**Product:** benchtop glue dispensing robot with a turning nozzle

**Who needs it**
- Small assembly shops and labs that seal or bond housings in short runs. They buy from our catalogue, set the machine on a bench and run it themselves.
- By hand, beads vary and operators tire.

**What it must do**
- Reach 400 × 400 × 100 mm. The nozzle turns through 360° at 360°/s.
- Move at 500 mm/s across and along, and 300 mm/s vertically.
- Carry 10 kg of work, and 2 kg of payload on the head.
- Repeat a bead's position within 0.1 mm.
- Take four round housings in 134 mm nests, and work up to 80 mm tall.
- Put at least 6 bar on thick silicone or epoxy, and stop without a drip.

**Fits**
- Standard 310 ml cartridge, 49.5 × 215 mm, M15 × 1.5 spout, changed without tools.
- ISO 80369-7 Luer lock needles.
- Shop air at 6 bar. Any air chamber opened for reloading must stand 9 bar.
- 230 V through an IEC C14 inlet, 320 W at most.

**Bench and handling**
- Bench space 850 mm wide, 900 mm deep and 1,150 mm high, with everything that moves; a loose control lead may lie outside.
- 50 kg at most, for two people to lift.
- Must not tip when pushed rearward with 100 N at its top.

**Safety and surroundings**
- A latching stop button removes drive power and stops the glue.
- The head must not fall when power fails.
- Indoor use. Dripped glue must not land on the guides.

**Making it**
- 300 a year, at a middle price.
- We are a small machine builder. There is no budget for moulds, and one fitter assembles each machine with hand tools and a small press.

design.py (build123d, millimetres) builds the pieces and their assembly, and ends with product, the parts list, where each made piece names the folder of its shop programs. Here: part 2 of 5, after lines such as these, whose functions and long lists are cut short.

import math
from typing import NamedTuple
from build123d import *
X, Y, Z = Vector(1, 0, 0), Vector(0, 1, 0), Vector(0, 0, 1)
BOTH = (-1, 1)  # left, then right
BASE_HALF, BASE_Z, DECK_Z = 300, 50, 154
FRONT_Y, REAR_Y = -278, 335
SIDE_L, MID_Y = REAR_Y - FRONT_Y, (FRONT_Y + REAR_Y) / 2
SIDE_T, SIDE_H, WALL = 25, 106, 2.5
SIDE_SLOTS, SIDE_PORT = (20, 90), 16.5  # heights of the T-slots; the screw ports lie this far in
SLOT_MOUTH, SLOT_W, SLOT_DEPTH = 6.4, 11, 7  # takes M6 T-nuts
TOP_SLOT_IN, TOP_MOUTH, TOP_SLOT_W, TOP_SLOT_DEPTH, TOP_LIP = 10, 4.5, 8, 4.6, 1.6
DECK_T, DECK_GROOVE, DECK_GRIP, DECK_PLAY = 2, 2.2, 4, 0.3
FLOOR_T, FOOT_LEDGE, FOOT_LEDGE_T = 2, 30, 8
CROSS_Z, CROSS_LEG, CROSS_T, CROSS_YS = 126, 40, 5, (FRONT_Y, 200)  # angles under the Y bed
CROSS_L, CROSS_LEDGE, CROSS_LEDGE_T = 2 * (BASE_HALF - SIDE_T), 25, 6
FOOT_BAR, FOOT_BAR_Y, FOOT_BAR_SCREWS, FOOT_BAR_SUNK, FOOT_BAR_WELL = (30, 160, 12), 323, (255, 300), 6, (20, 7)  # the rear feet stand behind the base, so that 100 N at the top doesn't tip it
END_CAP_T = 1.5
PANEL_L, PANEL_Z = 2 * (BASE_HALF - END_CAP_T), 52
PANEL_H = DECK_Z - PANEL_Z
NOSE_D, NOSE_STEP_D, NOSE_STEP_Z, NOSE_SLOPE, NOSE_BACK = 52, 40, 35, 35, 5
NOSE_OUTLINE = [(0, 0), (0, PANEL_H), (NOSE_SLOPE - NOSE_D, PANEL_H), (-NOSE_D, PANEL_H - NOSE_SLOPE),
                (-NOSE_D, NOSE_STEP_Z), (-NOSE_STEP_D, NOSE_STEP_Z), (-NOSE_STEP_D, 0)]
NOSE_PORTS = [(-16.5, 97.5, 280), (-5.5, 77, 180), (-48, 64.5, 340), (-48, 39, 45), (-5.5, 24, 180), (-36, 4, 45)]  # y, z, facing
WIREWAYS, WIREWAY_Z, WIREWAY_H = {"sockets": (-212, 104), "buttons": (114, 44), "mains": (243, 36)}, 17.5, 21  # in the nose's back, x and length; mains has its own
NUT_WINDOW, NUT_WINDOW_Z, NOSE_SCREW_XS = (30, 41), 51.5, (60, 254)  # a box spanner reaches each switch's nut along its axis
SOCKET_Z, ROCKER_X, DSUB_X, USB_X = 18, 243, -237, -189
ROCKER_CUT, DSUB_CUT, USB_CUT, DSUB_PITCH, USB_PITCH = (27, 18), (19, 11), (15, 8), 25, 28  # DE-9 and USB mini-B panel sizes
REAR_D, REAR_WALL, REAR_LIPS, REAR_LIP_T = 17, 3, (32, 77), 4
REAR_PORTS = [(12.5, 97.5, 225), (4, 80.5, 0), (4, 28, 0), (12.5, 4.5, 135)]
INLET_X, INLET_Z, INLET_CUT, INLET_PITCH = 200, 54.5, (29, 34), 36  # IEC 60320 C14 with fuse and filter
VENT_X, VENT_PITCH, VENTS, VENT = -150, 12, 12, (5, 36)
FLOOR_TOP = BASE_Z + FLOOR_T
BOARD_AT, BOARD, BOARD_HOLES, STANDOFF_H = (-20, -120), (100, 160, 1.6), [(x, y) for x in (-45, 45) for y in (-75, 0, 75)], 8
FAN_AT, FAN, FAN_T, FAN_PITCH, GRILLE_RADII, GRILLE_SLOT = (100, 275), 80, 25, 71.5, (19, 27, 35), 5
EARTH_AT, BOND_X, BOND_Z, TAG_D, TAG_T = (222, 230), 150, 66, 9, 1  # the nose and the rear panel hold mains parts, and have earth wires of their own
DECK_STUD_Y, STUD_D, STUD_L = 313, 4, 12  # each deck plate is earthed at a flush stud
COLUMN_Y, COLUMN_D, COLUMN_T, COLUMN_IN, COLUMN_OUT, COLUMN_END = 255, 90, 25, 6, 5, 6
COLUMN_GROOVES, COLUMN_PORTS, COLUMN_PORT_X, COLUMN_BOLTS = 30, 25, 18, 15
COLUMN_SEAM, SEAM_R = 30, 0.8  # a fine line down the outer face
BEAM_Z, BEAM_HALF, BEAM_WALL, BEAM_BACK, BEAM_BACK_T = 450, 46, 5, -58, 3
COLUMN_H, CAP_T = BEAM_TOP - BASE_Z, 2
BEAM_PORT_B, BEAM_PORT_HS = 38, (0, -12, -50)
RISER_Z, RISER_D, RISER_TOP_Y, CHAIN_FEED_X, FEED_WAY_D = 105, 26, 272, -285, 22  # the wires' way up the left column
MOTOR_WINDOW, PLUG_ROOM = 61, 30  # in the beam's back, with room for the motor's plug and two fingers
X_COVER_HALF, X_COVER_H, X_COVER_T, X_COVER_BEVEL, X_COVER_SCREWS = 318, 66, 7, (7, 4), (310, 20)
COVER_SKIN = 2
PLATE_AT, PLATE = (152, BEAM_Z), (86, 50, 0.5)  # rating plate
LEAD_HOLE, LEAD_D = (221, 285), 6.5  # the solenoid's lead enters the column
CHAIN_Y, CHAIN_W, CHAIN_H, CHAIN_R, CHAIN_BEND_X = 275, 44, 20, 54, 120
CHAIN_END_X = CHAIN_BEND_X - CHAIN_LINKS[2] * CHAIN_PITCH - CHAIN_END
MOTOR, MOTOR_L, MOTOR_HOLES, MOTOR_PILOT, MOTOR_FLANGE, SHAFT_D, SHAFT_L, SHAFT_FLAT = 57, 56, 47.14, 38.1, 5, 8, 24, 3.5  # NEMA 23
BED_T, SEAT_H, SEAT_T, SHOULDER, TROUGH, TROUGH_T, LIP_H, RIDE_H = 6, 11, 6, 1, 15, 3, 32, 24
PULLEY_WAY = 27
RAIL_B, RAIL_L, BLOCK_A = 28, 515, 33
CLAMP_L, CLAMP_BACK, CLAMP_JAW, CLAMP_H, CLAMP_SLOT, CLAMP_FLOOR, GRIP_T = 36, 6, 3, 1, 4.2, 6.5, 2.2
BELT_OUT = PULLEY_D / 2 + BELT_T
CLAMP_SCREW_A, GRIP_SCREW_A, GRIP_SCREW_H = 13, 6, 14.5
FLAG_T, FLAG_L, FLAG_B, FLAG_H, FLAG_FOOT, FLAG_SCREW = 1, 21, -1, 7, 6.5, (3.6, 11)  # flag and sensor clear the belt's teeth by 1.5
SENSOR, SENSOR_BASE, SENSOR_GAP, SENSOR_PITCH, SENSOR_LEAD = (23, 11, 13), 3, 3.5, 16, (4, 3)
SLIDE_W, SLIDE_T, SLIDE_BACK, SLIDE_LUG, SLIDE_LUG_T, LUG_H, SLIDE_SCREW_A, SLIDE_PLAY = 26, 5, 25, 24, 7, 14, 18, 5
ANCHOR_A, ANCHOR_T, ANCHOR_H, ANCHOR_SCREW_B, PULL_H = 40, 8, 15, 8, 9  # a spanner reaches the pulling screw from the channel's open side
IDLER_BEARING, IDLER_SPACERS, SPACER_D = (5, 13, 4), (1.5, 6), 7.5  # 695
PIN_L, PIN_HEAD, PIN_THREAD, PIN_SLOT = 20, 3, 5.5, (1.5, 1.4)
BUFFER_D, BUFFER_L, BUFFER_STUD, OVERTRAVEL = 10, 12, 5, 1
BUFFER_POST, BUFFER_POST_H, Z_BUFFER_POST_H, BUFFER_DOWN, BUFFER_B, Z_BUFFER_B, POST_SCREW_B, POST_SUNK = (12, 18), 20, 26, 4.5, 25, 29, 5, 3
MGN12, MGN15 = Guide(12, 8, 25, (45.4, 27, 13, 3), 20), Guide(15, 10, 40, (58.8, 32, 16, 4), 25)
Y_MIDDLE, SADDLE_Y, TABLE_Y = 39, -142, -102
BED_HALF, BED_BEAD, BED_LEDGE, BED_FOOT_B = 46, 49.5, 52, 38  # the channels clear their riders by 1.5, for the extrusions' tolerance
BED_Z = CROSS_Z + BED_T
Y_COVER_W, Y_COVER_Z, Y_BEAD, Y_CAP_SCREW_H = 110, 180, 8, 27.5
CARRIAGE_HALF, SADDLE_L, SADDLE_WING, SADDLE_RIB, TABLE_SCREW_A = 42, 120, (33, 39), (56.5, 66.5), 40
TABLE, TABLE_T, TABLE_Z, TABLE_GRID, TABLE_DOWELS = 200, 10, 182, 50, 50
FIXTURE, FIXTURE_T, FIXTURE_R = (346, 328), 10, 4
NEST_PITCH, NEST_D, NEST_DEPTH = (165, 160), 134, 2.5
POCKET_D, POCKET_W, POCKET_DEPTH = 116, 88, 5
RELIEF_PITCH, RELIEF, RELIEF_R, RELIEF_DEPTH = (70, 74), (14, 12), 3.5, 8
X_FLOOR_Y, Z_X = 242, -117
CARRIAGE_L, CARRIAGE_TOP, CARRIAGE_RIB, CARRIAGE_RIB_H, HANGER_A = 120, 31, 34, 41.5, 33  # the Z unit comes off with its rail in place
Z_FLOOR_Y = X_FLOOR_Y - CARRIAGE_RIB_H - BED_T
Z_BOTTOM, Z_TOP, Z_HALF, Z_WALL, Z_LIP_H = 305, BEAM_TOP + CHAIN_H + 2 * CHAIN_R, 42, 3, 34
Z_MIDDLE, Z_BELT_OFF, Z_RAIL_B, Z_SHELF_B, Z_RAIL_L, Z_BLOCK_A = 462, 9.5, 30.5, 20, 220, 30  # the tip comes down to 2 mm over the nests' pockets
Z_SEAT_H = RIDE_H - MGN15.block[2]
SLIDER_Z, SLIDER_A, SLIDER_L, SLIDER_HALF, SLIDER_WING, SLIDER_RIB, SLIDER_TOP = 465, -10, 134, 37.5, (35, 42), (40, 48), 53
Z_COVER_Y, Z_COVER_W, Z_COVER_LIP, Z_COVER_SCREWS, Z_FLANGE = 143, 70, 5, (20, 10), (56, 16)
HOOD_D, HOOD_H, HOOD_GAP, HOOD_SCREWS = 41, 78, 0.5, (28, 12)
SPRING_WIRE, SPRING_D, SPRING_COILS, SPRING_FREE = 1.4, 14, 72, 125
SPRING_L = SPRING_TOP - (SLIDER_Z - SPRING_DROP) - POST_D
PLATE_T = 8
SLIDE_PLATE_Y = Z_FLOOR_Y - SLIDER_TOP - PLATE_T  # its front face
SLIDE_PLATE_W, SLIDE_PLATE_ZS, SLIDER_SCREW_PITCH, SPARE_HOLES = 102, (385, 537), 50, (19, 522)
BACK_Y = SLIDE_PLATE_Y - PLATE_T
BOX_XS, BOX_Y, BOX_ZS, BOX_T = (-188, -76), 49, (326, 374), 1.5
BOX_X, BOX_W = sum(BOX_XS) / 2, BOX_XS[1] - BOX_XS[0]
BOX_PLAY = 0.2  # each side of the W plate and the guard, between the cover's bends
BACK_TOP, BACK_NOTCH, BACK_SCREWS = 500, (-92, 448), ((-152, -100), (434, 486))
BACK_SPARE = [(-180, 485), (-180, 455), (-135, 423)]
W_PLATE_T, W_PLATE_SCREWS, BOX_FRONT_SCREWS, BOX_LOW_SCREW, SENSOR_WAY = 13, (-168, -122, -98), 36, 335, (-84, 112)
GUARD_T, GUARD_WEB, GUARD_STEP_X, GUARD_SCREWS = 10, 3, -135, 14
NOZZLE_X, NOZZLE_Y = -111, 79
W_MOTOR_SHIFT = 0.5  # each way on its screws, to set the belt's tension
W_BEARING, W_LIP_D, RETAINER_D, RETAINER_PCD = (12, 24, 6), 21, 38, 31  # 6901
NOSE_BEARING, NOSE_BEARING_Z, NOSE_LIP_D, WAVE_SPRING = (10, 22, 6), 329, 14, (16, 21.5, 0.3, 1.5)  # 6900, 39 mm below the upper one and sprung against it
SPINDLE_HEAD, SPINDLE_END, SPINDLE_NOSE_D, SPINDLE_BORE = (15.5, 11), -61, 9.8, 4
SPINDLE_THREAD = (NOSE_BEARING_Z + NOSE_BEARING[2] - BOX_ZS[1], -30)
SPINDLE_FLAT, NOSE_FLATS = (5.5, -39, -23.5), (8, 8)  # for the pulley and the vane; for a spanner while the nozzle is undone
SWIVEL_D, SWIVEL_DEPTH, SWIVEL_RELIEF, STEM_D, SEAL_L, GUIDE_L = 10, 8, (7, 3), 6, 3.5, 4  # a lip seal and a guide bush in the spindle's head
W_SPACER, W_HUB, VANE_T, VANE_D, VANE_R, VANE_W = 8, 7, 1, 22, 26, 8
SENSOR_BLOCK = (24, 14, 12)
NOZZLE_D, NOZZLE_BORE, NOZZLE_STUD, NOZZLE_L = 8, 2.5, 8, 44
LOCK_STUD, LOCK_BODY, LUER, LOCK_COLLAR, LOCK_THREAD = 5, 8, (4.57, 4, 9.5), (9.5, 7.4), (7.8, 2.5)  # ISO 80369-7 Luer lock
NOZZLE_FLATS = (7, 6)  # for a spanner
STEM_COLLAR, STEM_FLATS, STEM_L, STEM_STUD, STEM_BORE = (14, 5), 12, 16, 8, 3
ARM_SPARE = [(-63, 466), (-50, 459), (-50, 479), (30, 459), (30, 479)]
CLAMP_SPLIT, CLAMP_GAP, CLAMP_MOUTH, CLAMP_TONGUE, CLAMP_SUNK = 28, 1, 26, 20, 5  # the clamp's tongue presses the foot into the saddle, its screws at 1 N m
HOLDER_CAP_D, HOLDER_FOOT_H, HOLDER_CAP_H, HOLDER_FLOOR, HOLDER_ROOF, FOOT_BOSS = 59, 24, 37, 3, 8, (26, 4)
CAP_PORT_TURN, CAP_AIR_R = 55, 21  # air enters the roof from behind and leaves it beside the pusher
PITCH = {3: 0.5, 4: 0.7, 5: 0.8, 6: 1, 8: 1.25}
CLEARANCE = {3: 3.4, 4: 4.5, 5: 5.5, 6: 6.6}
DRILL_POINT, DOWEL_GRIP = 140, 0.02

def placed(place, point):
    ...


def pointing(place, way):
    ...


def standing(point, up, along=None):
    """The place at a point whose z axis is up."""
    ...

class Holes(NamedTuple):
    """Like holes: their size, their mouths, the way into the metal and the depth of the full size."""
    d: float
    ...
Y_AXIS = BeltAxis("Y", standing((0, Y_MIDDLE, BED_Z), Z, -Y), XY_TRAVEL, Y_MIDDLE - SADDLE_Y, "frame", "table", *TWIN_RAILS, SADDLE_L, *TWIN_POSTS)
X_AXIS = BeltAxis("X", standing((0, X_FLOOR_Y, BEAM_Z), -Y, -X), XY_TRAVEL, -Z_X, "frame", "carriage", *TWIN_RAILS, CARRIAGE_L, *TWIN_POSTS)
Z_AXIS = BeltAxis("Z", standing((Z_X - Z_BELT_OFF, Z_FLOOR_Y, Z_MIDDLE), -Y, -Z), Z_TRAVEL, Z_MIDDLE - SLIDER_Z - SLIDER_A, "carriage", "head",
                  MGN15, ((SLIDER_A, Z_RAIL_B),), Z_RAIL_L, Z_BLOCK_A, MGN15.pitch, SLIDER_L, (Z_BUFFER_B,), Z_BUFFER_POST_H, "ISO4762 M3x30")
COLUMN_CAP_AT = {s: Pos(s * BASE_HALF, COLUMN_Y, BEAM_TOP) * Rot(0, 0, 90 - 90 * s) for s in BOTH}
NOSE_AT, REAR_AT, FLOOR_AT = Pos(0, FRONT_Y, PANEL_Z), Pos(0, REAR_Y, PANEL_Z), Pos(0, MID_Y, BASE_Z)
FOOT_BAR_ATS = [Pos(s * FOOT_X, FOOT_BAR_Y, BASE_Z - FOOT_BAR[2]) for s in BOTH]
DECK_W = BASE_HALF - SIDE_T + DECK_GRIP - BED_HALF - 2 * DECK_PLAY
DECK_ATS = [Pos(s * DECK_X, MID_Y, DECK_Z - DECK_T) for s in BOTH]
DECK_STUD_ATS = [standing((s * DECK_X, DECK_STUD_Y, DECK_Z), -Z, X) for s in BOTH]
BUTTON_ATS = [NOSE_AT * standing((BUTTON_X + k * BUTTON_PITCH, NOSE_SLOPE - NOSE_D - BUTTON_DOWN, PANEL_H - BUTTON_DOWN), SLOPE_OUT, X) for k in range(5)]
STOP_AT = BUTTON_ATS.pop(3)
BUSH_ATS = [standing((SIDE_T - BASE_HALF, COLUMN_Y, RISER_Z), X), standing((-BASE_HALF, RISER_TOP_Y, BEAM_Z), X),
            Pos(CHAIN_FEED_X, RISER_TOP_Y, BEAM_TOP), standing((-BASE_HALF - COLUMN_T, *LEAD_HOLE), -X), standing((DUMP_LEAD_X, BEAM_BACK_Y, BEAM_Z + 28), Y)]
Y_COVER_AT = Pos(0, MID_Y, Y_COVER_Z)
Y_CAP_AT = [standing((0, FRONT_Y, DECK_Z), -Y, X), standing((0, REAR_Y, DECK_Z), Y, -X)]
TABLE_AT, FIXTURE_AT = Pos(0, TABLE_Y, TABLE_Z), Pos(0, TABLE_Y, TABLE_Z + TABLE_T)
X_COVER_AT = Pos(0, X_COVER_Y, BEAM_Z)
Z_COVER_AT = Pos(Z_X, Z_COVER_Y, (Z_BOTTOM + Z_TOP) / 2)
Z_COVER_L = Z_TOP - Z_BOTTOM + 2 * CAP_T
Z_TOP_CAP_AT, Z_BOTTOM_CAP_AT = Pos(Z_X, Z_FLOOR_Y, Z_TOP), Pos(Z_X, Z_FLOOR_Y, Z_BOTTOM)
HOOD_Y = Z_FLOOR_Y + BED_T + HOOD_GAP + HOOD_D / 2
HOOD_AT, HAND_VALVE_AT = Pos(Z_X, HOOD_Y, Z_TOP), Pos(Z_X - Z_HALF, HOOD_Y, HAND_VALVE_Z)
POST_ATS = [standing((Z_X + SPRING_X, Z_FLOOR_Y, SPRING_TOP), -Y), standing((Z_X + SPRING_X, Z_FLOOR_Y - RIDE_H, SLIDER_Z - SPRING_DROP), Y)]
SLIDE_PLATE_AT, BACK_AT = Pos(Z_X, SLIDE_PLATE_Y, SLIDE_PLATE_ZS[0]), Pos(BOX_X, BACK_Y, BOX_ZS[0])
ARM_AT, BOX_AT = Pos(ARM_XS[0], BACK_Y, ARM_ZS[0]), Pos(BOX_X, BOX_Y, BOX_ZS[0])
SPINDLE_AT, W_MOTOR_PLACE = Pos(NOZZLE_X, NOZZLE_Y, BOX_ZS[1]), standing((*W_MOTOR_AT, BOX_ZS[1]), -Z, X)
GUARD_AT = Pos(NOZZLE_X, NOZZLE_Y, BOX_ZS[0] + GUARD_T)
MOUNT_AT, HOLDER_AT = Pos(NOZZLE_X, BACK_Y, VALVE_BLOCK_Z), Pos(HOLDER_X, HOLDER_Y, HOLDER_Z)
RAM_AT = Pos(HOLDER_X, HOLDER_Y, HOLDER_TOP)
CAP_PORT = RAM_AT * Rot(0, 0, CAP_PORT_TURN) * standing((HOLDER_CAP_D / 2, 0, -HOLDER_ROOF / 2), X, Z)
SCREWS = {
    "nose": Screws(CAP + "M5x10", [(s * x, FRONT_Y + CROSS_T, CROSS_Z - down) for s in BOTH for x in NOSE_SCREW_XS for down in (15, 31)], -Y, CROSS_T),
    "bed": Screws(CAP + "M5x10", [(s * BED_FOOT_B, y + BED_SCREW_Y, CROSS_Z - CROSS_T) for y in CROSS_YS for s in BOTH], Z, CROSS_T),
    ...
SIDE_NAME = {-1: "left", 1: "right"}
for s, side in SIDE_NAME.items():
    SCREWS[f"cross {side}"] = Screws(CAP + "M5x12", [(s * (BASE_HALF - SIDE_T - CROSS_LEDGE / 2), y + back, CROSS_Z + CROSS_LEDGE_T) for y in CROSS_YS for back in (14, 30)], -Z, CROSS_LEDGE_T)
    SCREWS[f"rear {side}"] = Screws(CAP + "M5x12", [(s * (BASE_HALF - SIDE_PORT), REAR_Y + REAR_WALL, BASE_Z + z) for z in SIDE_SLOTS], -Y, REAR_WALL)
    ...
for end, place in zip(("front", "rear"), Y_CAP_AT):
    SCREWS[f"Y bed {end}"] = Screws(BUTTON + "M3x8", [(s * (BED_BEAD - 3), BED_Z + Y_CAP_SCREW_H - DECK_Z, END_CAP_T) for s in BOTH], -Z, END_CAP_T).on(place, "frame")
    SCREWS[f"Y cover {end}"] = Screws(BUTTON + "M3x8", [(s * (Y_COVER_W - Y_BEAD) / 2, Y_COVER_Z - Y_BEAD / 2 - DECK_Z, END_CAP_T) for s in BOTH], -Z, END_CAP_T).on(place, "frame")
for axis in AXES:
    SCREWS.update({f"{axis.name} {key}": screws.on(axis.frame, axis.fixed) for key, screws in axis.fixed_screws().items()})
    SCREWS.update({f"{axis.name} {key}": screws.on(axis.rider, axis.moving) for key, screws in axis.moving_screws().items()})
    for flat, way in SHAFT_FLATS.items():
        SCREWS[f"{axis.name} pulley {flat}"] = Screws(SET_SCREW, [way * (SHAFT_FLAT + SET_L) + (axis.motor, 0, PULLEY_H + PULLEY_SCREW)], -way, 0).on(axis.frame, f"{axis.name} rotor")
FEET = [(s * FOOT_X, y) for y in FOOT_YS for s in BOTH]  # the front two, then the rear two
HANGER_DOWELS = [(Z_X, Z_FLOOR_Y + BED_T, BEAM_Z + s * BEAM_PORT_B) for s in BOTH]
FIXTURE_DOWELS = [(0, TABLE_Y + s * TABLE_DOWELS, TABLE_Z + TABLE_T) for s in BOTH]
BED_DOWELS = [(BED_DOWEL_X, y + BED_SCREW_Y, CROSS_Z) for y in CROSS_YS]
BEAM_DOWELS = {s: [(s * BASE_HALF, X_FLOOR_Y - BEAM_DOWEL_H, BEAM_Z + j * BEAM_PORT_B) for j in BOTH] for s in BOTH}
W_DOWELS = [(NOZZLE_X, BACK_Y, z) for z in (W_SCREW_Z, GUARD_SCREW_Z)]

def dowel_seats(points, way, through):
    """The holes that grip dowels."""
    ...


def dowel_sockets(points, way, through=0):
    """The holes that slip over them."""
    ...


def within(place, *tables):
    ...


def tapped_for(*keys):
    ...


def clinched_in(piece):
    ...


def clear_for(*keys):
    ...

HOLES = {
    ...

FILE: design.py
    "Rear panel": within(REAR_AT, *(SCREWS[f"rear {side}"].clear(REAR_D - REAR_WALL) for side in SIDE_NAME.values()), SCREWS["inlet"].tapped(REAR_WALL),
                         SCREWS["rear bond"].tapped(REAR_LIP_T), *tapped_for("rear cap left", "rear cap right")),
    "Rear cap": within(REAR_AT * Pos(PANEL_L / 2, 0, 0), *clear_for("rear cap right")),
    "Deck": within(DECK_ATS[0], Holes(STUD_D, [DECK_STUD_ATS[0].position], -Z, DECK_T, "reamed")),
    "Floor": within(FLOOR_AT, *clear_for("floor left", "floor right", "supply"), *clinched_in("Floor"),
                    Holes(9, [(x, y, FLOOR_TOP) for x, y in FEET[:2]], -Z, FLOOR_T),
                    Holes(CLEARANCE[5], [(x, y, FLOOR_TOP) for name in SIDE_NAME.values() for x, y, _ in SCREWS[f"foot bar {name}"].seats], -Z, FLOOR_T), Holes(STUD_D, [(*EARTH_AT, FLOOR_TOP)], -Z, FLOOR_T, "reamed"),
                    Holes(4.2, [(x, y, FLOOR_TOP) for x, y, _ in SCREWS["board"].seats], -Z, FLOOR_T, "reamed")),
    "Foot bar": within(FOOT_BAR_ATS[1], SCREWS["foot bar right"]._replace(grip=FOOT_BAR[2] - FOOT_BAR_SUNK).clear(FOOT_BAR_SUNK),
                       Holes(9, [(*FEET[3], BASE_Z)], -Z, FOOT_BAR[2], bore=FOOT_BAR_WELL), Holes(9, [SCREWS["floor right"].seats[-1]], -Z, FOOT_BAR[2])),  # the last one clears a screw of the floor
    "Column cap": within(COLUMN_CAP_AT[1], *clear_for("column cap right")),
    "Y bed": Y_AXIS.channel_holes() + within(Y_AXIS.frame, SCREWS["bed"].tapped(BED_T), dowel_sockets(BED_DOWELS, Z, BED_T), *tapped_for("Y bed front", "Y bed rear")),
    "Y cover": within(Y_COVER_AT, *tapped_for("Y cover front", "Y cover rear")),
    "Y cap": within(Y_CAP_AT[0], *clear_for("Y bed front", "Y cover front")),
    "Saddle": Y_AXIS.rider_holes(SADDLE_WING[1]) + within(Y_AXIS.rider, *tapped_for("table")),
    "Table": within(TABLE_AT, SCREWS["table"].clear(TABLE_T - SCREWS["table"].grip), SCREWS["fixture"].tapped(TABLE_T), Holes(6 - DOWEL_GRIP, FIXTURE_DOWELS, -Z, TABLE_T, "reamed", sink=6.6))
    + [Holes(5, [(at.position.X, at.position.Y, TABLE_T) for at in GridLocations(TABLE_GRID, TABLE_GRID, 4, 4).local_locations], -Z, TABLE_T, "tapped")],
    "Fixture": within(FIXTURE_AT, SCREWS["fixture"].clear(FIXTURE_T - SCREWS["fixture"].grip), Holes(6.05, FIXTURE_DOWELS, Z, 5.5, "reamed", True, sink=6.8)),
    "Beam": X_AXIS.channel_holes() + within(X_AXIS.frame, *tapped_for("beam left", "beam right"), SCREWS["chain foot"].tapped(BEAM_WALL),
                                            Holes(FEED_WAY_D, [BUSH_ATS[2].position], -Z, BEAM_WALL, "milled"), Holes(LEAD_D, [BUSH_ATS[4].position], -Y, BEAM_BACK_T),
                                            *(SCREWS[key].tapped(BEAM_BACK_T) for key in ("ram regulator", "dump valve")), *(dowel_sockets(BEAM_DOWELS[s], X * -s) for s in BOTH)),
    "X cover": within(X_COVER_AT, *clear_for("X cover")),
    "Carriage": X_AXIS.rider_holes(CARRIAGE_TOP, CARRIAGE_RIB_H) + within(X_AXIS.rider, *tapped_for("hanger left", "hanger right"), Holes(4 - DOWEL_GRIP, HANGER_DOWELS, Y, 6, "reamed", True, sink=4.6)),
    "Z housing": Z_AXIS.channel_holes() + within(Z_AXIS.frame, SCREWS["hanger left"].clear(), SCREWS["hanger right"].clear(Z_SEAT_H + SHOULDER), *tapped_for("Z top cap", "Z bottom cap"),
                                                 Holes(4.02, HANGER_DOWELS, -Y, BED_T, "reamed", sink=4.6), Holes(4, [POST_ATS[0].position], Y, BED_T, "tapped")),
    "Z cover": within(Z_COVER_AT, *clear_for("Z cover top", "Z cover bottom")),
    "Z top cap": within(Z_TOP_CAP_AT, *clear_for("Z top cap", "hood"), SCREWS["chain head"]._replace(grip=CAP_T).clear(), *clinched_in("Z top cap")),
    "Z bottom cap": within(Z_BOTTOM_CAP_AT, *clear_for("Z bottom cap"), *clinched_in("Z bottom cap")),
    "Hood": within(HOOD_AT, *clinched_in("Hood")),
    "Slider": Z_AXIS.rider_holes(SLIDER_WING[1]) + within(Z_AXIS.rider, *tapped_for("slide plate"), Holes(4, [POST_ATS[1].position], -Y, 7, "tapped", True)),
    "Belt clamp": [Y_AXIS.moving_screws()["clamp"].tapped(), Y_AXIS.moving_screws()["flag"].tapped(),
                   Holes(4, [(s * GRIP_SCREW_A, -CLAMP_BACK, GRIP_SCREW_H) for s in BOTH], Y, CLAMP_BACK + BELT_OUT - CLAMP_SLOT, "tapped")],
    "Flag": [Y_AXIS.moving_screws()["flag"].clear()],
    **{name: [axis.post_screws(Pos()).clear(POST_SUNK), Holes(3, [(BUFFER_POST[0] / 2, 0, axis.post_h - BUFFER_DOWN)], -X, BUFFER_STUD + 1, "tapped", True)]
       for name, axis in (("Buffer post", Y_AXIS), ("Z buffer post", Z_AXIS))},
    "Tensioner": within(Pos(Y_AXIS.idler, 0, 0), Y_AXIS.fixed_screws()["pull"].tapped(SLIDE_LUG_T)) + [Holes(5, [(0, 0, SLIDE_T)], -Z, SLIDE_T, "tapped")],
    "Anchor": within(Pos(Y_AXIS.idler + ANCHOR_A, 0, 0), Y_AXIS.fixed_screws()["anchor"].clear(), Y_AXIS.fixed_screws()["pull"]._replace(grip=ANCHOR_T).clear()),
    "Slide plate": within(SLIDE_PLATE_AT, SCREWS["slide plate"].clear(4.5), SCREWS["back plate"].tapped(PLATE_T), SCREWS["arm"].tapped(PLATE_T),
                          Holes(4, [(Z_X + s * SPARE_HOLES[0], SLIDE_PLATE_Y, SPARE_HOLES[1]) for s in BOTH], Y, PLATE_T, "tapped")),
    "Back plate": within(BACK_AT, *(SCREWS[key].clear(4.5) for key in ("back plate", "W plate", "guard", "mount")), SCREWS["W sensor"].tapped(PLATE_T), SCREWS["clip"].tapped(PLATE_T),
                         *tapped_for("box left", "box right"), dowel_seats(W_DOWELS, Y, PLATE_T), Holes(4, [(x, BACK_Y, z) for x, z in BACK_SPARE], Y, PLATE_T, "tapped")),
    "W plate": within(SPINDLE_AT, *tapped_for("W plate", "box front", "retainer"), SCREWS["W motor"].tapped(W_PLATE_T), dowel_sockets(W_DOWELS[:1], -Y), Holes(6, [(*SENSOR_WAY, BOX_ZS[1])], -Z, W_PLATE_T),
                      Holes(PULLEY_WAY, [W_MOTOR_PLACE.position], -Z, W_PLATE_T, "milled", bore=(MOTOR_PILOT + 0.1 + 2 * W_MOTOR_SHIFT, 2))),
    "Retainer": within(SPINDLE_AT, *clear_for("retainer")),
    "W cover": within(BOX_AT, *clear_for("box front", "box left", "box right")),
    "W guard": within(GUARD_AT, *tapped_for("guard"), dowel_sockets(W_DOWELS[1:], -Y)),
    "Sensor block": [Holes(CLEARANCE[3], [(s * SENSOR_PITCH / 2, 0, 0) for s in BOTH], -Z, SENSOR_BLOCK[1])],
    "Valve mount": within(MOUNT_AT, *tapped_for("mount", "valve")),
    "Holder arm": within(ARM_AT, *clear_for("arm", "holder saddle"), Holes(4, [(x, BACK_Y, z) for x, z in ARM_SPARE], Y, PLATE_T, "tapped")),
    "Holder saddle": within(HOLDER_AT, SCREWS["holder saddle"].tapped(), SCREWS["holder clamp"].tapped(CLAMP_SPLIT / 2)),
    "Holder clamp": within(HOLDER_AT, SCREWS["holder clamp"]._replace(grip=SCREWS["holder clamp"].grip - CLAMP_GAP).clear(CLAMP_SUNK)),
    "Holder cap": within(RAM_AT, Holes(5, [CAP_PORT.position], pointing(CAP_PORT, -Z), 6.5, "tapped", True),
                         Holes(2.5, [placed(CAP_PORT, (-HOLDER_ROOF / 2, 0, CAP_AIR_R - HOLDER_CAP_D / 2))], Z, HOLDER_ROOF / 2, blind=True)),
}


# ================================================================ features
def slab(xs, ys, zs, mode=Mode.ADD):
    """A block between two values on each axis."""
    with Locations((sum(xs) / 2, sum(ys) / 2, sum(zs) / 2)):
        Box(abs(xs[1] - xs[0]), abs(ys[1] - ys[0]), abs(zs[1] - zs[0]), mode=mode)


def patch(us, vs, mode=Mode.ADD):
    """A rectangle of a sketch between two values on each axis."""
    with Locations((sum(us) / 2, sum(vs) / 2)):
        Rectangle(abs(us[1] - us[0]), abs(vs[1] - vs[0]), mode=mode)


def outline(points, mode=Mode.ADD):
    """A polygon of a sketch, whichever way round its corners run."""
    area = sum(a[0] * b[1] - b[0] * a[1] for a, b in zip(points, [*points[1:], points[0]]))
    Polygon(*(points if area > 0 else points[::-1]), align=None, mode=mode)


def half(size):
    return (-size / 2, size / 2)


def barrel(d, zs, place=Location(), mode=Mode.ADD):
    """A cylinder along the z axis of a place."""
    with Locations(place * Pos(0, 0, sum(zs) / 2)):
        Cylinder(d / 2, abs(zs[1] - zs[0]), mode=mode)


def hexagon(across, zs, place=Location(), mode=Mode.ADD):
    with BuildSketch(Plane(place * Pos(0, 0, zs[0])), mode=Mode.PRIVATE) as flats:
        RegularPolygon(across / 2, 6, major_radius=False)
    extrude(flats.sketch, zs[1] - zs[0], mode=mode)


def rounded(size, radius, zs, place=Location(), mode=Mode.ADD):
    """A block with round upright corners."""
    with BuildSketch(Plane(place * Pos(0, 0, zs[0])), mode=Mode.PRIVATE) as plan:
        RectangleRounded(*size, radius)
    extrude(plan.sketch, zs[1] - zs[0], mode=mode)


def half_section(points):
    """The sketch of (radius, z) points that is revolved about z."""
    with BuildSketch(Plane.XZ, mode=Mode.PRIVATE) as section:
        outline(points)
    return section.sketch


def drill(tables):
    for holes in tables:
        cutter = Solid.revolve(half_section(holes.half_section()).face(), 360, Axis.Z)
        with Locations(*(standing(p, -holes.way) for p in holes.at)):
            add(cutter, mode=Mode.SUBTRACT)


def screw_port(u, v, d, facing):
    """A C-shaped port of an extrusion, at the core size of its thread."""
    core = d - PITCH[d]
    with Locations(Pos(u, v) * Rot(0, 0, facing)):
        Circle(core / 2 + 2)
        Circle(core / 2, mode=Mode.SUBTRACT)
        Polygon((0, 0), (core / 2 + 2.1, -core / 2 - 0.6), (core / 2 + 2.1, core / 2 + 0.6), align=None, mode=Mode.SUBTRACT)


def extruded(section, plane, ends):
    extrude(plane.offset(ends[0]) * section, ends[1] - ends[0], dir=plane.z_dir)


def bent_section(corners, t):
    """A sheet's section along its middle line, bent to an inner radius of one thickness."""
    with BuildSketch(mode=Mode.PRIVATE) as section:
        with BuildLine():
            FilletPolyline(*corners, radius=1.5 * t)
        trace(line_width=t)
    return section.sketch


ALONG_X, ALONG_Y = Plane.YZ, Plane.XZ  # section planes: (y, z) drawn along +x, and (x, z) drawn along -y


# ================================================================ base
def side_section(s):
    """Hollow side with two T-slots outside, one on top, the deck's groove and two ledges."""
    deck, ledge = DECK_Z - BASE_Z - DECK_T, CROSS_Z - BASE_Z
    with BuildSketch() as section:
        patch((-SIDE_T, 0), (0, SIDE_H))
        patch((WALL - SIDE_T, -WALL), (WALL, deck - WALL), Mode.SUBTRACT)
        for z in SIDE_SLOTS:
            patch((-SLOT_DEPTH - 2, 0), (z - SLOT_W / 2 - 2, z + SLOT_W / 2 + 2))
            patch((-SLOT_DEPTH, -WALL), (z - SLOT_W / 2, z + SLOT_W / 2), Mode.SUBTRACT)
            patch((-WALL, 0), (z - SLOT_MOUTH / 2, z + SLOT_MOUTH / 2), Mode.SUBTRACT)
            patch((-SIDE_T, -SIDE_PORT - 3), (z - 1.5, z + 1.5))
            screw_port(-SIDE_PORT, z, 5, 90 if z < SIDE_H / 2 else 270)
        patch((-SLOT_DEPTH - 2, 0), (SIDE_SLOTS[1] + SLOT_W / 2 + 1, deck))
        patch((-TOP_SLOT_IN - TOP_SLOT_W / 2, -TOP_SLOT_IN + TOP_SLOT_W / 2), (SIDE_H - TOP_SLOT_DEPTH, SIDE_H - TOP_LIP), Mode.SUBTRACT)
        patch((-TOP_SLOT_IN - TOP_MOUTH / 2, -TOP_SLOT_IN + TOP_MOUTH / 2), (SIDE_H - TOP_LIP, SIDE_H), Mode.SUBTRACT)
        patch((-SIDE_T, DECK_GRIP - SIDE_T), (deck, deck + DECK_GROOVE), Mode.SUBTRACT)
        patch((-SIDE_T - CROSS_LEDGE, -SIDE_T), (ledge, ledge + CROSS_LEDGE_T))
        patch((-SIDE_T - FOOT_LEDGE, -SIDE_T), (FLOOR_T, FLOOR_T + FOOT_LEDGE_T))
        fillet([v for v in section.vertices() if abs(v.X) < 1e-6 and min(v.Y, SIDE_H - v.Y) < 1e-6], 1.5)
        if s < 0:
            mirror(about=Plane.YZ, mode=Mode.REPLACE)
    return section.sketch


def make_side(s):
    with BuildPart() as side:
        extruded(side_section(s), ALONG_Y, half(SIDE_L))
        drill(HOLES[f"{SIDE_NAME[s].title()} side"])
    return side.part


def make_left_side():
    return make_side(-1)


def make_right_side():
    return make_side(1)


def cross_section():
    with BuildSketch() as section:
        patch((0, CROSS_LEG), (-CROSS_T, 0))
        patch((0, CROSS_T), (-CROSS_LEG, 0))
    return section.sketch


def make_cross_member():
    with BuildPart() as angle:
        extruded(cross_section(), ALONG_X, half(CROSS_L))
        drill(HOLES["Cross member"])
    return angle.part


def nose_section():
    with BuildSketch() as section:
        outline(NOSE_OUTLINE)
        offset(amount=-WALL, kind=Kind.INTERSECTION, mode=Mode.SUBTRACT)
        patch((-NOSE_BACK, 0), (0, PANEL_H))
        fillet([v for v in section.face().outer_wire().vertices() if v.X < -1], 1)
        for y, z, facing in NOSE_PORTS:
            screw_port(y, z, 3, facing)
    return section.sketch


def nose_cutouts():
    """Rocker, pendant socket and USB socket, on the recessed band."""
    with BuildSketch(Plane.XZ.offset(NOSE_STEP_D)) as cutouts:
        for x, size in ((ROCKER_X, ROCKER_CUT), (DSUB_X, DSUB_CUT), (USB_X, USB_CUT)):
            with Locations((x, SOCKET_Z)):
                RectangleRounded(*size, 1.6)
    return cutouts.sketch


def nose_wireways():
    with BuildSketch(Plane.XZ) as windows:
        for x, length in WIREWAYS.values():
            with Locations((x, WIREWAY_Z)):
                RectangleRounded(length, WIREWAY_H, 6)
    return windows.sketch


def nut_windows():
    with BuildSketch(Plane.XZ) as windows:
        with Locations(*((at.position.X, NUT_WINDOW_Z) for at in (*BUTTON_ATS, STOP_AT))):
            RectangleRounded(*NUT_WINDOW, 6)
    return windows.sketch


def make_nose():
    with BuildPart() as nose:
        extruded(nose_section(), ALONG_X, half(PANEL_L))
        extrude(nose_cutouts(), -WALL, mode=Mode.SUBTRACT)
        extrude(nose_wireways(), 2 * NOSE_BACK, mode=Mode.SUBTRACT)
        extrude(nut_windows(), NOSE_BACK, mode=Mode.SUBTRACT)
        drill(HOLES["Nose"])
    return nose.part


def make_nose_cap():
    with BuildPart() as cap:
        with BuildSketch(Plane.YZ) as plate:
            outline(NOSE_OUTLINE)
            fillet(plate.vertices(), 1)
        extrude(amount=END_CAP_T)
        drill(HOLES["Nose cap"])
    return cap.part


def rear_section():
    """A channel that opens toward the base."""
    with BuildSketch() as section:
        patch((0, REAR_D), (0, PANEL_H))
        patch((REAR_LIP_T, REAR_D - REAR_WALL), (REAR_WALL, PANEL_H - REAR_WALL), Mode.SUBTRACT)
        patch((0, REAR_LIP_T), REAR_LIPS, Mode.SUBTRACT)
        fillet(section.vertices().group_by(Axis.X)[-1], 2)
        for y, z, facing in REAR_PORTS:
            screw_port(y, z, 3, facing)
    return section.sketch


def rear_cutouts():
    with BuildSketch(Plane.XZ.offset(-REAR_D)) as cutouts:
        with Locations((INLET_X, INLET_Z)):
            RectangleRounded(*INLET_CUT, 2.5)
        with Locations((VENT_X, INLET_Z)), GridLocations(VENT_PITCH, 0, VENTS, 1):
            SlotOverall(VENT[1], VENT[0], rotation=90)
    return cutouts.sketch


def make_rear_panel():
    with BuildPart() as panel:
        extruded(rear_section(), ALONG_X, half(PANEL_L))
        extrude(rear_cutouts(), REAR_WALL, mode=Mode.SUBTRACT)
        drill(HOLES["Rear panel"])
    return panel.part


def make_rear_cap():
    with BuildPart() as cap:
        with BuildSketch(Plane.YZ) as plate:
            patch((0, REAR_D), (0, PANEL_H))
            fillet(plate.vertices(), 2)
        extrude(amount=END_CAP_T)
        drill(HOLES["Rear cap"])
    return cap.part


def make_deck():
    """Goes in after the wiring, and slides out again once the rear panel's four screws are undone."""
    with BuildPart() as deck:
        rounded((DECK_W, SIDE_L - 2 * DECK_PLAY), 1, (0, DECK_T))
        drill(HOLES["Deck"])
    return deck.part


def make_floor():
    """Carries the electrics, and earths the sides through their bare ledges"""
    with BuildPart() as floor:
        rounded((2 * (BASE_HALF - SIDE_T) - 1, SIDE_L - 1), 3, (0, FLOOR_T))
        with BuildSketch():
            for r in GRILLE_RADII:
                for quarter in range(4):
                    arc = Edge.make_circle(r, Plane((FAN_AT[0], FAN_AT[1] - MID_Y, 0)), 90 * quarter + 15, 90 * quarter + 75)
                    SlotArc(arc, GRILLE_SLOT)
        extrude(amount=FLOOR_T, dir=Z, mode=Mode.SUBTRACT)
        drill(HOLES["Floor"])
    return floor.part


def make_foot_bar():
    """Carries a rear foot behind the base, beside the fixture's overhang and no further back"""
    with BuildPart() as bar:
        rounded(FOOT_BAR[:2], 5, (0, FOOT_BAR[2]))
        drill(HOLES["Foot bar"])
    return bar.part


def make_motion_board():
    with BuildPart() as board:
        slab(half(BOARD[0]), half(BOARD[1]), (0, BOARD[2]))
        with Locations(*BOARD_HOLES):
            Hole(1.6)
    return board.part


# ================================================================ bridge
def column_section(s):
    with BuildSketch() as section:
        patch((0, COLUMN_T), half(COLUMN_D))
        fillet(section.vertices().group_by(Axis.X)[-1], 2)
        patch((COLUMN_IN, COLUMN_T - COLUMN_OUT), half(COLUMN_D - 2 * COLUMN_END), Mode.SUBTRACT)
        for j in BOTH:
            patch((0, 2), (j * COLUMN_GROOVES - 1.5, j * COLUMN_GROOVES + 1.5), Mode.SUBTRACT)
            screw_port(COLUMN_PORT_X, j * COLUMN_PORTS, 4, 180)
        with Locations((COLUMN_T, COLUMN_SEAM)):
            Circle(SEAM_R, mode=Mode.SUBTRACT)
        if s < 0:
            mirror(about=Plane.YZ, mode=Mode.REPLACE)
    return section.sketch


def make_column(s):
    with BuildPart() as column:
        extruded(column_section(s), Plane.XY, (0, COLUMN_H))
        drill(HOLES[f"{SIDE_NAME[s].title()} column"])
    return column.part


def make_left_column():
    return make_column(-1)


def make_right_column():
    return make_column(1)


def make_column_cap():
    with BuildPart() as cap:
        rounded((COLUMN_T, COLUMN_D), 2, (0, CAP_T), Pos(COLUMN_T / 2, 0, 0))
        drill(HOLES["Column cap"])
    return cap.part


def twin_channel():
    """The part of the section that the Y bed and the beam share: floor, belt trough, rail webs and walls."""
    patch(half(2 * BED_HALF), (-BED_T, LIP_H))
    patch(half(2 * (BED_HALF - WALL)), (SEAT_H + SHOULDER, LIP_H), Mode.SUBTRACT)
    patch(half(2 * TROUGH), (0, LIP_H), Mode.SUBTRACT)


def rail_seats(axis):
    """Milled seats, as ranges of b; the first rail bears on its seat's shoulder."""
    edge = axis.guide.width / 2
    if axis.guide is MGN15:
        return [(Z_SHELF_B, Z_RAIL_B + edge)]
    return [(-TROUGH, -RAIL_B - edge), (TROUGH, RAIL_B + edge + 0.5)]


def mill_rail_seats(axis, ends):
    for seat in rail_seats(axis):
        slab(ends, seat, (axis.seat, axis.seat + SHOULDER), Mode.SUBTRACT)


BED_ENDS, BEAM_ENDS, Z_ENDS = (Y_MIDDLE - REAR_Y, Y_MIDDLE - FRONT_Y), half(2 * BASE_HALF), (Z_MIDDLE - Z_TOP, Z_MIDDLE - Z_BOTTOM)


def y_bed_section():
    deck = DECK_Z - DECK_T - BED_Z
    with BuildSketch() as section:
        twin_channel()
        for s in BOTH:
            patch((s * (TROUGH + TROUGH_T), s * (BED_HALF - WALL)), (0, SEAT_H - SEAT_T), Mode.SUBTRACT)
            patch((s * BED_HALF, s * BED_LEDGE), (deck - WALL, deck))
            patch((s * BED_HALF, s * BED_BEAD), (deck + DECK_GROOVE, LIP_H))
    return section.sketch


def make_y_bed():
    with BuildPart() as bed:
        extruded(y_bed_section(), ALONG_X, BED_ENDS)
        mill_rail_seats(Y_AXIS, BED_ENDS)
        drill(HOLES["Y bed"])
    return bed.part


def beam_section():
    """The rail channel in front, a closed box for the motor and the wires behind."""
    with BuildSketch() as section:
        twin_channel()
        patch(half(2 * BEAM_HALF), (BEAM_BACK, -BED_T))
        patch(half(2 * (BEAM_HALF - BEAM_WALL)), (BEAM_BACK + BEAM_BACK_T, -BED_T), Mode.SUBTRACT)
        for s in BOTH:
            patch((s * (TROUGH + TROUGH_T), s * (BEAM_PORT_B - 5)), (0, SEAT_H - SEAT_T), Mode.SUBTRACT)
            with Locations((s * BEAM_PORT_B, BEAM_PORT_HS[0])):
                Circle((5 - PITCH[5]) / 2, mode=Mode.SUBTRACT)
            for h in BEAM_PORT_HS[1:]:
                patch((s * (BEAM_PORT_B + 2.5), s * BEAM_HALF), (h - 2.5, h + 2.5))
                screw_port(s * BEAM_PORT_B, h, 5, 90 + 90 * s)
        fillet(section.vertices().group_by(Axis.Y)[0], 2)
    return section.sketch


def motor_window():
    with BuildSketch(Plane.XY.offset(BEAM_BACK)) as window:
        with Locations((X_AXIS.motor + PLUG_ROOM / 2, 0)):
            RectangleRounded(MOTOR_WINDOW + PLUG_ROOM, MOTOR_WINDOW, 5.5)
    return window.sketch


def make_beam():
    with BuildPart() as beam:
        extruded(beam_section(), ALONG_X, BEAM_ENDS)
        mill_rail_seats(X_AXIS, BEAM_ENDS)
        extrude(motor_window(), BEAM_BACK_T, mode=Mode.SUBTRACT)
        drill(HOLES["Beam"])
    return beam.part

def x_cover_section():
    """A bevelled face whose screw ribs bear on the columns."""
    edge, (rise, back) = X_COVER_H / 2, X_COVER_BEVEL
    rim = [(0, edge - rise), (back, edge), (X_COVER_T, edge), (X_COVER_T, edge - COVER_SKIN), (back + 1, edge - COVER_SKIN), (COVER_SKIN, edge - rise - 0.5)]
    with BuildSketch() as section:
        outline(rim + [(y, -z) for y, z in rim[::-1]])
        for s in BOTH:
            patch((0, X_COVER_T), (s * X_COVER_SCREWS[1] - 3.5, s * X_COVER_SCREWS[1] + 3.5))
    return section.sketch


def make_x_cover():
    with BuildPart() as cover:
        extruded(x_cover_section(), ALONG_X, half(2 * X_COVER_HALF))
        drill(HOLES["X cover"])
    return cover.part


def make_rating_plate():
    with BuildPart() as plate:
        rounded(PLATE[:2], 5, (0, PLATE[2]))
    return plate.part


# ================================================================ table
def y_cover_section():
    with BuildSketch() as section:
        patch(half(Y_COVER_W), (-Y_BEAD, 0))
        fillet(section.vertices().group_by(Axis.Y)[-1], 2)
        patch(half(Y_COVER_W - 2 * Y_BEAD), (-Y_BEAD, -WALL), Mode.SUBTRACT)
    return section.sketch


def make_y_cover():
    with BuildPart() as cover:
        extruded(y_cover_section(), ALONG_Y, half(SIDE_L))
        drill(HOLES["Y cover"])
    return cover.part


def make_y_cap():
    top = Y_COVER_Z - DECK_Z
    with BuildPart() as cap:
        with BuildSketch() as plate:
            patch(half(2 * BED_BEAD + 1), (0.5, top))
            patch(half(Y_COVER_W), (top - Y_BEAD - 1, top))
            fillet(plate.vertices(), 1.5)
        extrude(amount=END_CAP_T)
        drill(HOLES["Y cap"])
    return cap.part


def make_saddle():
    """Reaches out under both edges of the Y cover, so that drips miss the rails."""
    with BuildPart() as saddle:
        slab(half(SADDLE_L), half(2 * CARRIAGE_HALF), (RIDE_H, SADDLE_WING[1]))
        slab(half(SADDLE_L), half(2 * SADDLE_RIB[1]), (SADDLE_WING[0], TABLE_Z - BED_Z))
        slab(half(SADDLE_L), half(2 * SADDLE_RIB[0]), (SADDLE_WING[1], TABLE_Z - BED_Z), Mode.SUBTRACT)
        drill(HOLES["Saddle"])
    return saddle.part


def make_table():
    with BuildPart() as table:
        slab(half(TABLE), half(TABLE), (0, TABLE_T))
        drill(HOLES["Table"])
    return table.part


def nest_levels():
    """The three levels of a nest, as sketches with their depths."""
    with BuildSketch() as seat:
        Circle(NEST_D / 2)
    with BuildSketch() as pocket:
        Circle(POCKET_D / 2)
        Rectangle(POCKET_W, POCKET_D + 2, mode=Mode.INTERSECT)
        fillet(pocket.vertices(), 8)
    with BuildSketch() as reliefs:
        with GridLocations(*RELIEF_PITCH, 2, 2):
            RectangleRounded(*RELIEF, RELIEF_R)
    return [(seat.sketch, NEST_DEPTH), (pocket.sketch, POCKET_DEPTH), (reliefs.sketch, RELIEF_DEPTH)]


def make_fixture():
    levels = nest_levels()
    with BuildPart() as fixture:
        rounded(FIXTURE, FIXTURE_R, (0, FIXTURE_T))
        for shape, depth in levels:
            with BuildSketch(Plane.XY.offset(FIXTURE_T)):
                with GridLocations(*NEST_PITCH, 2, 2):
                    add(shape)
            extrude(amount=-depth, mode=Mode.SUBTRACT)
        drill(HOLES["Fixture"])
    return fixture.part


# ================================================================ pieces that the three belt axes share
def make_belt_clamp():
    """Two set screws, at 0.4 N m and thread-locked, press a grip plate and both ends of the belt against the jaw."""
    with BuildPart() as clamp:
        slab(half(CLAMP_L), (-CLAMP_BACK, BELT_OUT + CLAMP_JAW), (CLAMP_H, RIDE_H))
        slab(half(CLAMP_L), (BELT_OUT - CLAMP_SLOT, BELT_OUT), (CLAMP_FLOOR, RIDE_H), Mode.SUBTRACT)
        drill(HOLES["Belt clamp"])
    return clamp.part


def make_flag():
    foot = -CLAMP_L / 2 - FLAG_T / 2
    with BuildPart() as flag:
        extruded(bent_section([(foot, FLAG_FOOT), (foot, FLAG_B), (-CLAMP_L / 2 - FLAG_L, FLAG_B)], FLAG_T), Plane.XY, (FLAG_H, RIDE_H))
        drill(HOLES["Flag"])
    return flag.part


def tensioner_slots():
    with BuildSketch() as slots:
        with GridLocations(2 * SLIDE_SCREW_A, 0, 2, 1):
            SlotCenterToCenter(SLIDE_PLAY, CLEARANCE[4])
    return slots.sketch


def make_tensioner():
    with BuildPart() as slide:
        slab((-SLIDE_BACK, SLIDE_LUG + SLIDE_LUG_T), half(SLIDE_W), (0, SLIDE_T))
        slab((SLIDE_LUG, SLIDE_LUG + SLIDE_LUG_T), half(SLIDE_W), (0, LUG_H))
        extrude(tensioner_slots(), SLIDE_T, mode=Mode.SUBTRACT)
        drill(HOLES["Tensioner"])
    return slide.part


def make_anchor():
    with BuildPart() as anchor:
        slab(half(ANCHOR_T), half(SLIDE_W), (0, ANCHOR_H))
        drill(HOLES["Anchor"])
    return anchor.part


def make_post(name, high):
    with BuildPart() as post:
        slab(half(BUFFER_POST[0]), half(BUFFER_POST[1]), (0, high))
        drill(HOLES[name])
    return post.part


def make_buffer_post():
    return make_post("Buffer post", BUFFER_POST_H)


def make_z_buffer_post():
    return make_post("Z buffer post", Z_BUFFER_POST_H)


PIN_R = IDLER_BEARING[0] / 2
PIN_OUTSIDE = [(PIN_R - 0.6, -PIN_L), (PIN_R, 0.6 - PIN_L), (PIN_R, 0), (SPACER_D / 2, 0), (SPACER_D / 2, PIN_HEAD - 0.4), (SPACER_D / 2 - 0.4, PIN_HEAD)]


def make_idler_pin():
    """From tempered bar, as the belt pulls at it with 270 N when the motor stalls; thread-locked."""
    with BuildPart() as pin:
        revolve(half_section([(0, -PIN_L), *PIN_OUTSIDE, (0, PIN_HEAD)]), Axis.Z)
        slab(half(SPACER_D), half(PIN_SLOT[0]), (PIN_HEAD - PIN_SLOT[1], PIN_HEAD), Mode.SUBTRACT)
    return pin.part


# ================================================================ carriage and Z unit
def make_carriage():
    """Its ribs reach forward above and below the X cover."""
    with BuildPart() as carriage:
        slab(half(CARRIAGE_L), half(2 * CARRIAGE_HALF), (RIDE_H, CARRIAGE_RIB_H))
        slab(half(CARRIAGE_L), half(2 * CARRIAGE_RIB), (CARRIAGE_TOP, CARRIAGE_RIB_H), Mode.SUBTRACT)
        drill(HOLES["Carriage"])
    return carriage.part


def across_z(half_width):
    """A range of b that is centred on the Z housing."""
    return (Z_BELT_OFF - half_width, Z_BELT_OFF + half_width)


def z_housing_section():
    with BuildSketch() as section:
        patch(across_z(Z_HALF), (-BED_T, Z_LIP_H))
        fillet(section.vertices().group_by(Axis.Y)[0], 1.5)
        patch(across_z(Z_HALF - Z_WALL), (0, Z_LIP_H), Mode.SUBTRACT)
        patch((Z_SHELF_B, Z_BELT_OFF + Z_HALF), (0, Z_SEAT_H + SHOULDER))
        with Locations(*((b, Z_LIP_H - 10) for b in across_z(Z_HALF))):
            Circle(0.8, mode=Mode.SUBTRACT)
    return section.sketch


def make_z_housing():
    with BuildPart() as housing:
        extruded(z_housing_section(), ALONG_X, Z_ENDS)
        mill_rail_seats(Z_AXIS, Z_ENDS)
        drill(HOLES["Z housing"])
    return housing.part


def z_cover_section():
    with BuildSketch() as section:
        patch(half(Z_COVER_W), (0, Z_COVER_LIP))
        fillet(section.vertices().group_by(Axis.Y)[0], 1.5)
        patch(half(Z_COVER_W - 2 * COVER_SKIN), (COVER_SKIN, Z_COVER_LIP), Mode.SUBTRACT)
    return section.sketch


def make_z_cover():
    with BuildPart() as cover:
        extruded(z_cover_section(), Plane.XY, half(Z_COVER_L))
        drill(HOLES["Z cover"])
    return cover.part


Z_FLANGE_Y = Z_COVER_Y + COVER_SKIN + CAP_T / 2 - Z_FLOOR_Y


def z_cap_plan(s):
    """The flat of the Z housing's top (1) or bottom (-1) lid; the top one runs on over the hood and ends as the cable chain's bracket."""
    hood_end, chain = HOOD_Y + HOOD_D / 2 - Z_FLOOR_Y, CHAIN_END_X - Z_X
    with BuildSketch(mode=Mode.PRIVATE) as plan:
        patch(half(2 * Z_HALF), (Z_FLANGE_Y + 5 * CAP_T, hood_end if s > 0 else BED_T))
        if s > 0:
            patch((chain - 15, Z_HALF), (hood_end, CHAIN_Y + CHAIN_W / 2 - Z_FLOOR_Y))
        fillet(plan.vertices(), 1.5)
    return plan.sketch


def make_z_cap(s):
    """Its flange carries the cover."""
    flange = [(Z_FLANGE_Y, s * (CAP_T - Z_FLANGE[1])), (Z_FLANGE_Y, s * CAP_T / 2), (Z_FLANGE_Y + 5 * CAP_T, s * CAP_T / 2)]
    with BuildPart() as cap:
        extrude(z_cap_plan(s), CAP_T, dir=Z * s)
        extruded(bent_section(flange, CAP_T), ALONG_X, half(Z_FLANGE[0]))
        drill(HOLES["Z top cap" if s > 0 else "Z bottom cap"])
    return cap.part


def make_z_top_cap():
    return make_z_cap(1)


def make_z_bottom_cap():
    return make_z_cap(-1)


def make_hood():
    wall, roof = Z_HALF - CAP_T / 2, -CAP_T / 2
    with BuildPart() as hood:
        extruded(bent_section([(-wall, -HOOD_H), (-wall, roof), (wall, roof), (wall, -HOOD_H)], CAP_T), ALONG_Y, half(HOOD_D))
        drill(HOLES["Hood"])
    return hood.part


def make_slider():
    """Its wings leave the Z housing by the slots on both sides of the cover."""
    ends = (SLIDER_A - SLIDER_L / 2, SLIDER_A + SLIDER_L / 2)
    with BuildPart() as slider:
        slab(ends, across_z(SLIDER_HALF), (RIDE_H, SLIDER_WING[1]))
        slab(ends, across_z(SLIDER_RIB[1]), (SLIDER_WING[0], SLIDER_TOP))
        slab(ends, across_z(SLIDER_RIB[0]), (SLIDER_WING[1], SLIDER_TOP), Mode.SUBTRACT)
        drill(HOLES["Slider"])
    return slider.part


def make_balance_spring():
    """Takes 4 to 31 N of the head's weight off the motor, with 800 MPa at most in its hooks; without power the brake holds the head"""
    with BuildPart() as spring:
        barrel(SPRING_D, (0, SPRING_L))
        barrel(SPRING_D - 2 * SPRING_WIRE, (0, SPRING_L), mode=Mode.SUBTRACT)
    return spring.part


# ================================================================ head
def make_slide_plate():
    with BuildPart() as plate:
        slab(half(SLIDE_PLATE_W), (0, PLATE_T), (0, SLIDE_PLATE_ZS[1] - SLIDE_PLATE_ZS[0]))
        drill(HOLES["Slide plate"])
    return plate.part


def back_plate_outline():
    notch, top = (BACK_NOTCH[0] - BOX_X, BACK_NOTCH[1] - BOX_ZS[0]), BACK_TOP - BOX_ZS[0]
    with BuildSketch(Plane.XZ) as shape:
        outline([(-BOX_W / 2, 0), (BOX_W / 2, 0), (BOX_W / 2, notch[1]), notch, (notch[0], top), (-BOX_W / 2, top)])
        fillet([v for v in shape.vertices() if v.Y > 2 * BOX_T], 5.5)
    return shape.sketch


def make_back_plate():
    with BuildPart() as plate:
        extrude(back_plate_outline(), -PLATE_T)
        drill(HOLES["Back plate"])
    return plate.part


def w_plate_outline():
    with BuildSketch() as shape:
        patch([x - s * BOX_PLAY - NOZZLE_X for s, x in zip(BOTH, BOX_XS)], (BOX_Y - NOZZLE_Y, BACK_Y - NOZZLE_Y))
        fillet(shape.vertices().group_by(Axis.Y)[0], 2.5)
    return shape.sketch


W_SEAT = Holes(W_BEARING[1], [(0, 0, 0)], -Z, W_BEARING[2], "milled", True, sink=W_BEARING[1] + 1)  # H7 for a 6901 bearing
W_LIP = Holes(W_LIP_D, [(0, 0, 0)], -Z, W_PLATE_T, "milled")
GUARD_SEAT = Holes(NOSE_BEARING[1], [(0, 0, 0)], -Z, BOX_ZS[0] + GUARD_T - NOSE_BEARING_Z + WAVE_SPRING[3], "milled", True, sink=NOSE_BEARING[1] + 1)  # H7, in which a 6900 bearing slides
GUARD_LIP = Holes(NOSE_LIP_D, [(0, 0, 0)], -Z, GUARD_T, "milled")


def make_w_plate():
    with BuildPart() as plate:
        extrude(w_plate_outline(), -W_PLATE_T)
        drill([W_SEAT, W_LIP, *HOLES["W plate"]])
    return plate.part


def make_retainer():
    with BuildPart() as ring:
        barrel(RETAINER_D, (0, CAP_T))
        barrel(W_LIP_D, (0, CAP_T), mode=Mode.SUBTRACT)
        drill(HOLES["Retainer"])
    return ring.part


def make_w_cover():
    wall, back = (BOX_W + BOX_T) / 2, SLIDE_PLATE_Y - BOX_Y
    with BuildPart() as cover:
        extruded(bent_section([(-wall, back), (-wall, -BOX_T / 2), (wall, -BOX_T / 2), (wall, back)], BOX_T), Plane.XY, (0, BOX_ZS[1] - BOX_ZS[0]))
        drill(HOLES["W cover"])
    return cover.part


def make_w_guard():
    """Closes the box from below, and carries the spindle's lower bearing"""
    with BuildPart() as guard:
        extrude(w_plate_outline(), -GUARD_T)
        slab((BOX_XS[0] - NOZZLE_X, GUARD_STEP_X - NOZZLE_X), (BOX_Y - NOZZLE_Y, BACK_Y - NOZZLE_Y), (GUARD_WEB - GUARD_T, 0), Mode.SUBTRACT)
        drill([GUARD_SEAT, GUARD_LIP, *HOLES["W guard"]])
    return guard.part


def vane_hole():
    """Keyed to the spindle's flat."""
    with BuildSketch(mode=Mode.PRIVATE) as hole:
        Circle(W_BEARING[0] / 2 + 0.1)
        patch((SPINDLE_FLAT[0] + 0.1, VANE_D), half(VANE_D), Mode.SUBTRACT)
    return hole.sketch


def make_vane():
    with BuildPart() as vane:
        with BuildSketch() as blank:
            Circle(VANE_D / 2)
            patch(half(VANE_W), (0, VANE_R))
            fillet([v for v in blank.vertices() if v.Y > 1], 1.5)
            add(vane_hole(), mode=Mode.SUBTRACT)
        extrude(amount=VANE_T)
    return vane.part


def make_sensor_block():
    with BuildPart() as block:
        slab(half(SENSOR_BLOCK[0]), half(SENSOR_BLOCK[2]), (-SENSOR_BLOCK[1], 0))
        drill(HOLES["Sensor block"])
    return block.part


JOURNAL_R, HEAD_R = W_BEARING[0] / 2, SPINDLE_HEAD[0] / 2
NOSE_SEAT_R, NOSE_SEAT_Z = (NOSE_BEARING[0] + 0.01) / 2, NOSE_BEARING_Z - BOX_ZS[1]  # m5
SPINDLE_OUTSIDE = [(SPINDLE_NOSE_D / 2 - 0.5, SPINDLE_END), (SPINDLE_NOSE_D / 2, SPINDLE_END + 0.5), (SPINDLE_NOSE_D / 2, NOSE_SEAT_Z - 0.5), (NOSE_SEAT_R, NOSE_SEAT_Z), (NOSE_SEAT_R, SPINDLE_THREAD[0]),
                   (JOURNAL_R - 0.4, SPINDLE_THREAD[0]), (JOURNAL_R, SPINDLE_THREAD[0] + 0.4), (JOURNAL_R, 0), (HEAD_R, 0), (HEAD_R, SPINDLE_HEAD[1] - 0.5), (HEAD_R - 0.5, SPINDLE_HEAD[1])]
SEAL_Z = SPINDLE_HEAD[1] - SWIVEL_DEPTH
SWIVEL_BORE = [(SWIVEL_D / 2 + 0.4, SPINDLE_HEAD[1]), (SWIVEL_D / 2, SPINDLE_HEAD[1] - 1), (SWIVEL_D / 2, SEAL_Z), (SWIVEL_RELIEF[0] / 2, SEAL_Z),
               (SWIVEL_RELIEF[0] / 2, SEAL_Z - SWIVEL_RELIEF[1]), (SPINDLE_BORE / 2, SEAL_Z - SWIVEL_RELIEF[1])]
NOZZLE_SOCKET = Holes(6, [(0, 0, SPINDLE_END)], Z, NOZZLE_STUD + 2, "tapped", True)
NOZZLE_WAY = Holes(NOZZLE_SOCKET.core, NOZZLE_SOCKET.at, Z, 34, blind=True)


def make_spindle():
    """Hollow: the glue runs through it from the swivel to the nozzle. With valve and nozzle off, its straight bore is rodded clean in place."""
    with BuildPart() as spindle:
        revolve(half_section([(SPINDLE_BORE / 2, SPINDLE_END), *SPINDLE_OUTSIDE, *SWIVEL_BORE]), Axis.Z)
        drill([NOZZLE_SOCKET, NOZZLE_WAY])
        slab((SPINDLE_FLAT[0], JOURNAL_R), half(2 * JOURNAL_R), SPINDLE_FLAT[1:], Mode.SUBTRACT)
        for s in BOTH:
            slab((s * NOSE_FLATS[0] / 2, s * SPINDLE_NOSE_D), half(SPINDLE_NOSE_D), (SPINDLE_END, SPINDLE_END + NOSE_FLATS[1]), Mode.SUBTRACT)
    return spindle.part


LUER_Z = -NOZZLE_L - LOCK_BODY
LOCK_SOCKET = Holes(5, [(0, 0, -NOZZLE_L)], Z, LOCK_STUD + 1, "tapped", True)


def stud(d, length, pitch):
    """A male thread above a shoulder at z = 0, with its relief and chamfer."""
    root = d / 2 - 0.7 * pitch
    return [(root, 0), (root, 2 * pitch), (d / 2, 2 * pitch), (d / 2, length - 0.7 * pitch), (root, length)]


def make_nozzle():
    with BuildPart() as nozzle:
        revolve(half_section([(NOZZLE_BORE / 2, -NOZZLE_L), (NOZZLE_D / 2, -NOZZLE_L), (NOZZLE_D / 2, 0), *stud(6, NOZZLE_STUD, 1), (NOZZLE_BORE / 2, NOZZLE_STUD)]), Axis.Z)
        drill([LOCK_SOCKET])
        for s in BOTH:
            slab((s * NOZZLE_FLATS[0] / 2, s * NOZZLE_D), half(NOZZLE_D), (-NOZZLE_FLATS[1], 0), Mode.SUBTRACT)
    return nozzle.part


STEM_R = (STEM_D - 0.06) / 2
STEM_OUTSIDE = [(STEM_R - 0.4, -STEM_L), (STEM_R, 0.8 - STEM_L), (STEM_R, -STEM_COLLAR[1]), (STEM_COLLAR[0] / 2, -STEM_COLLAR[1])]
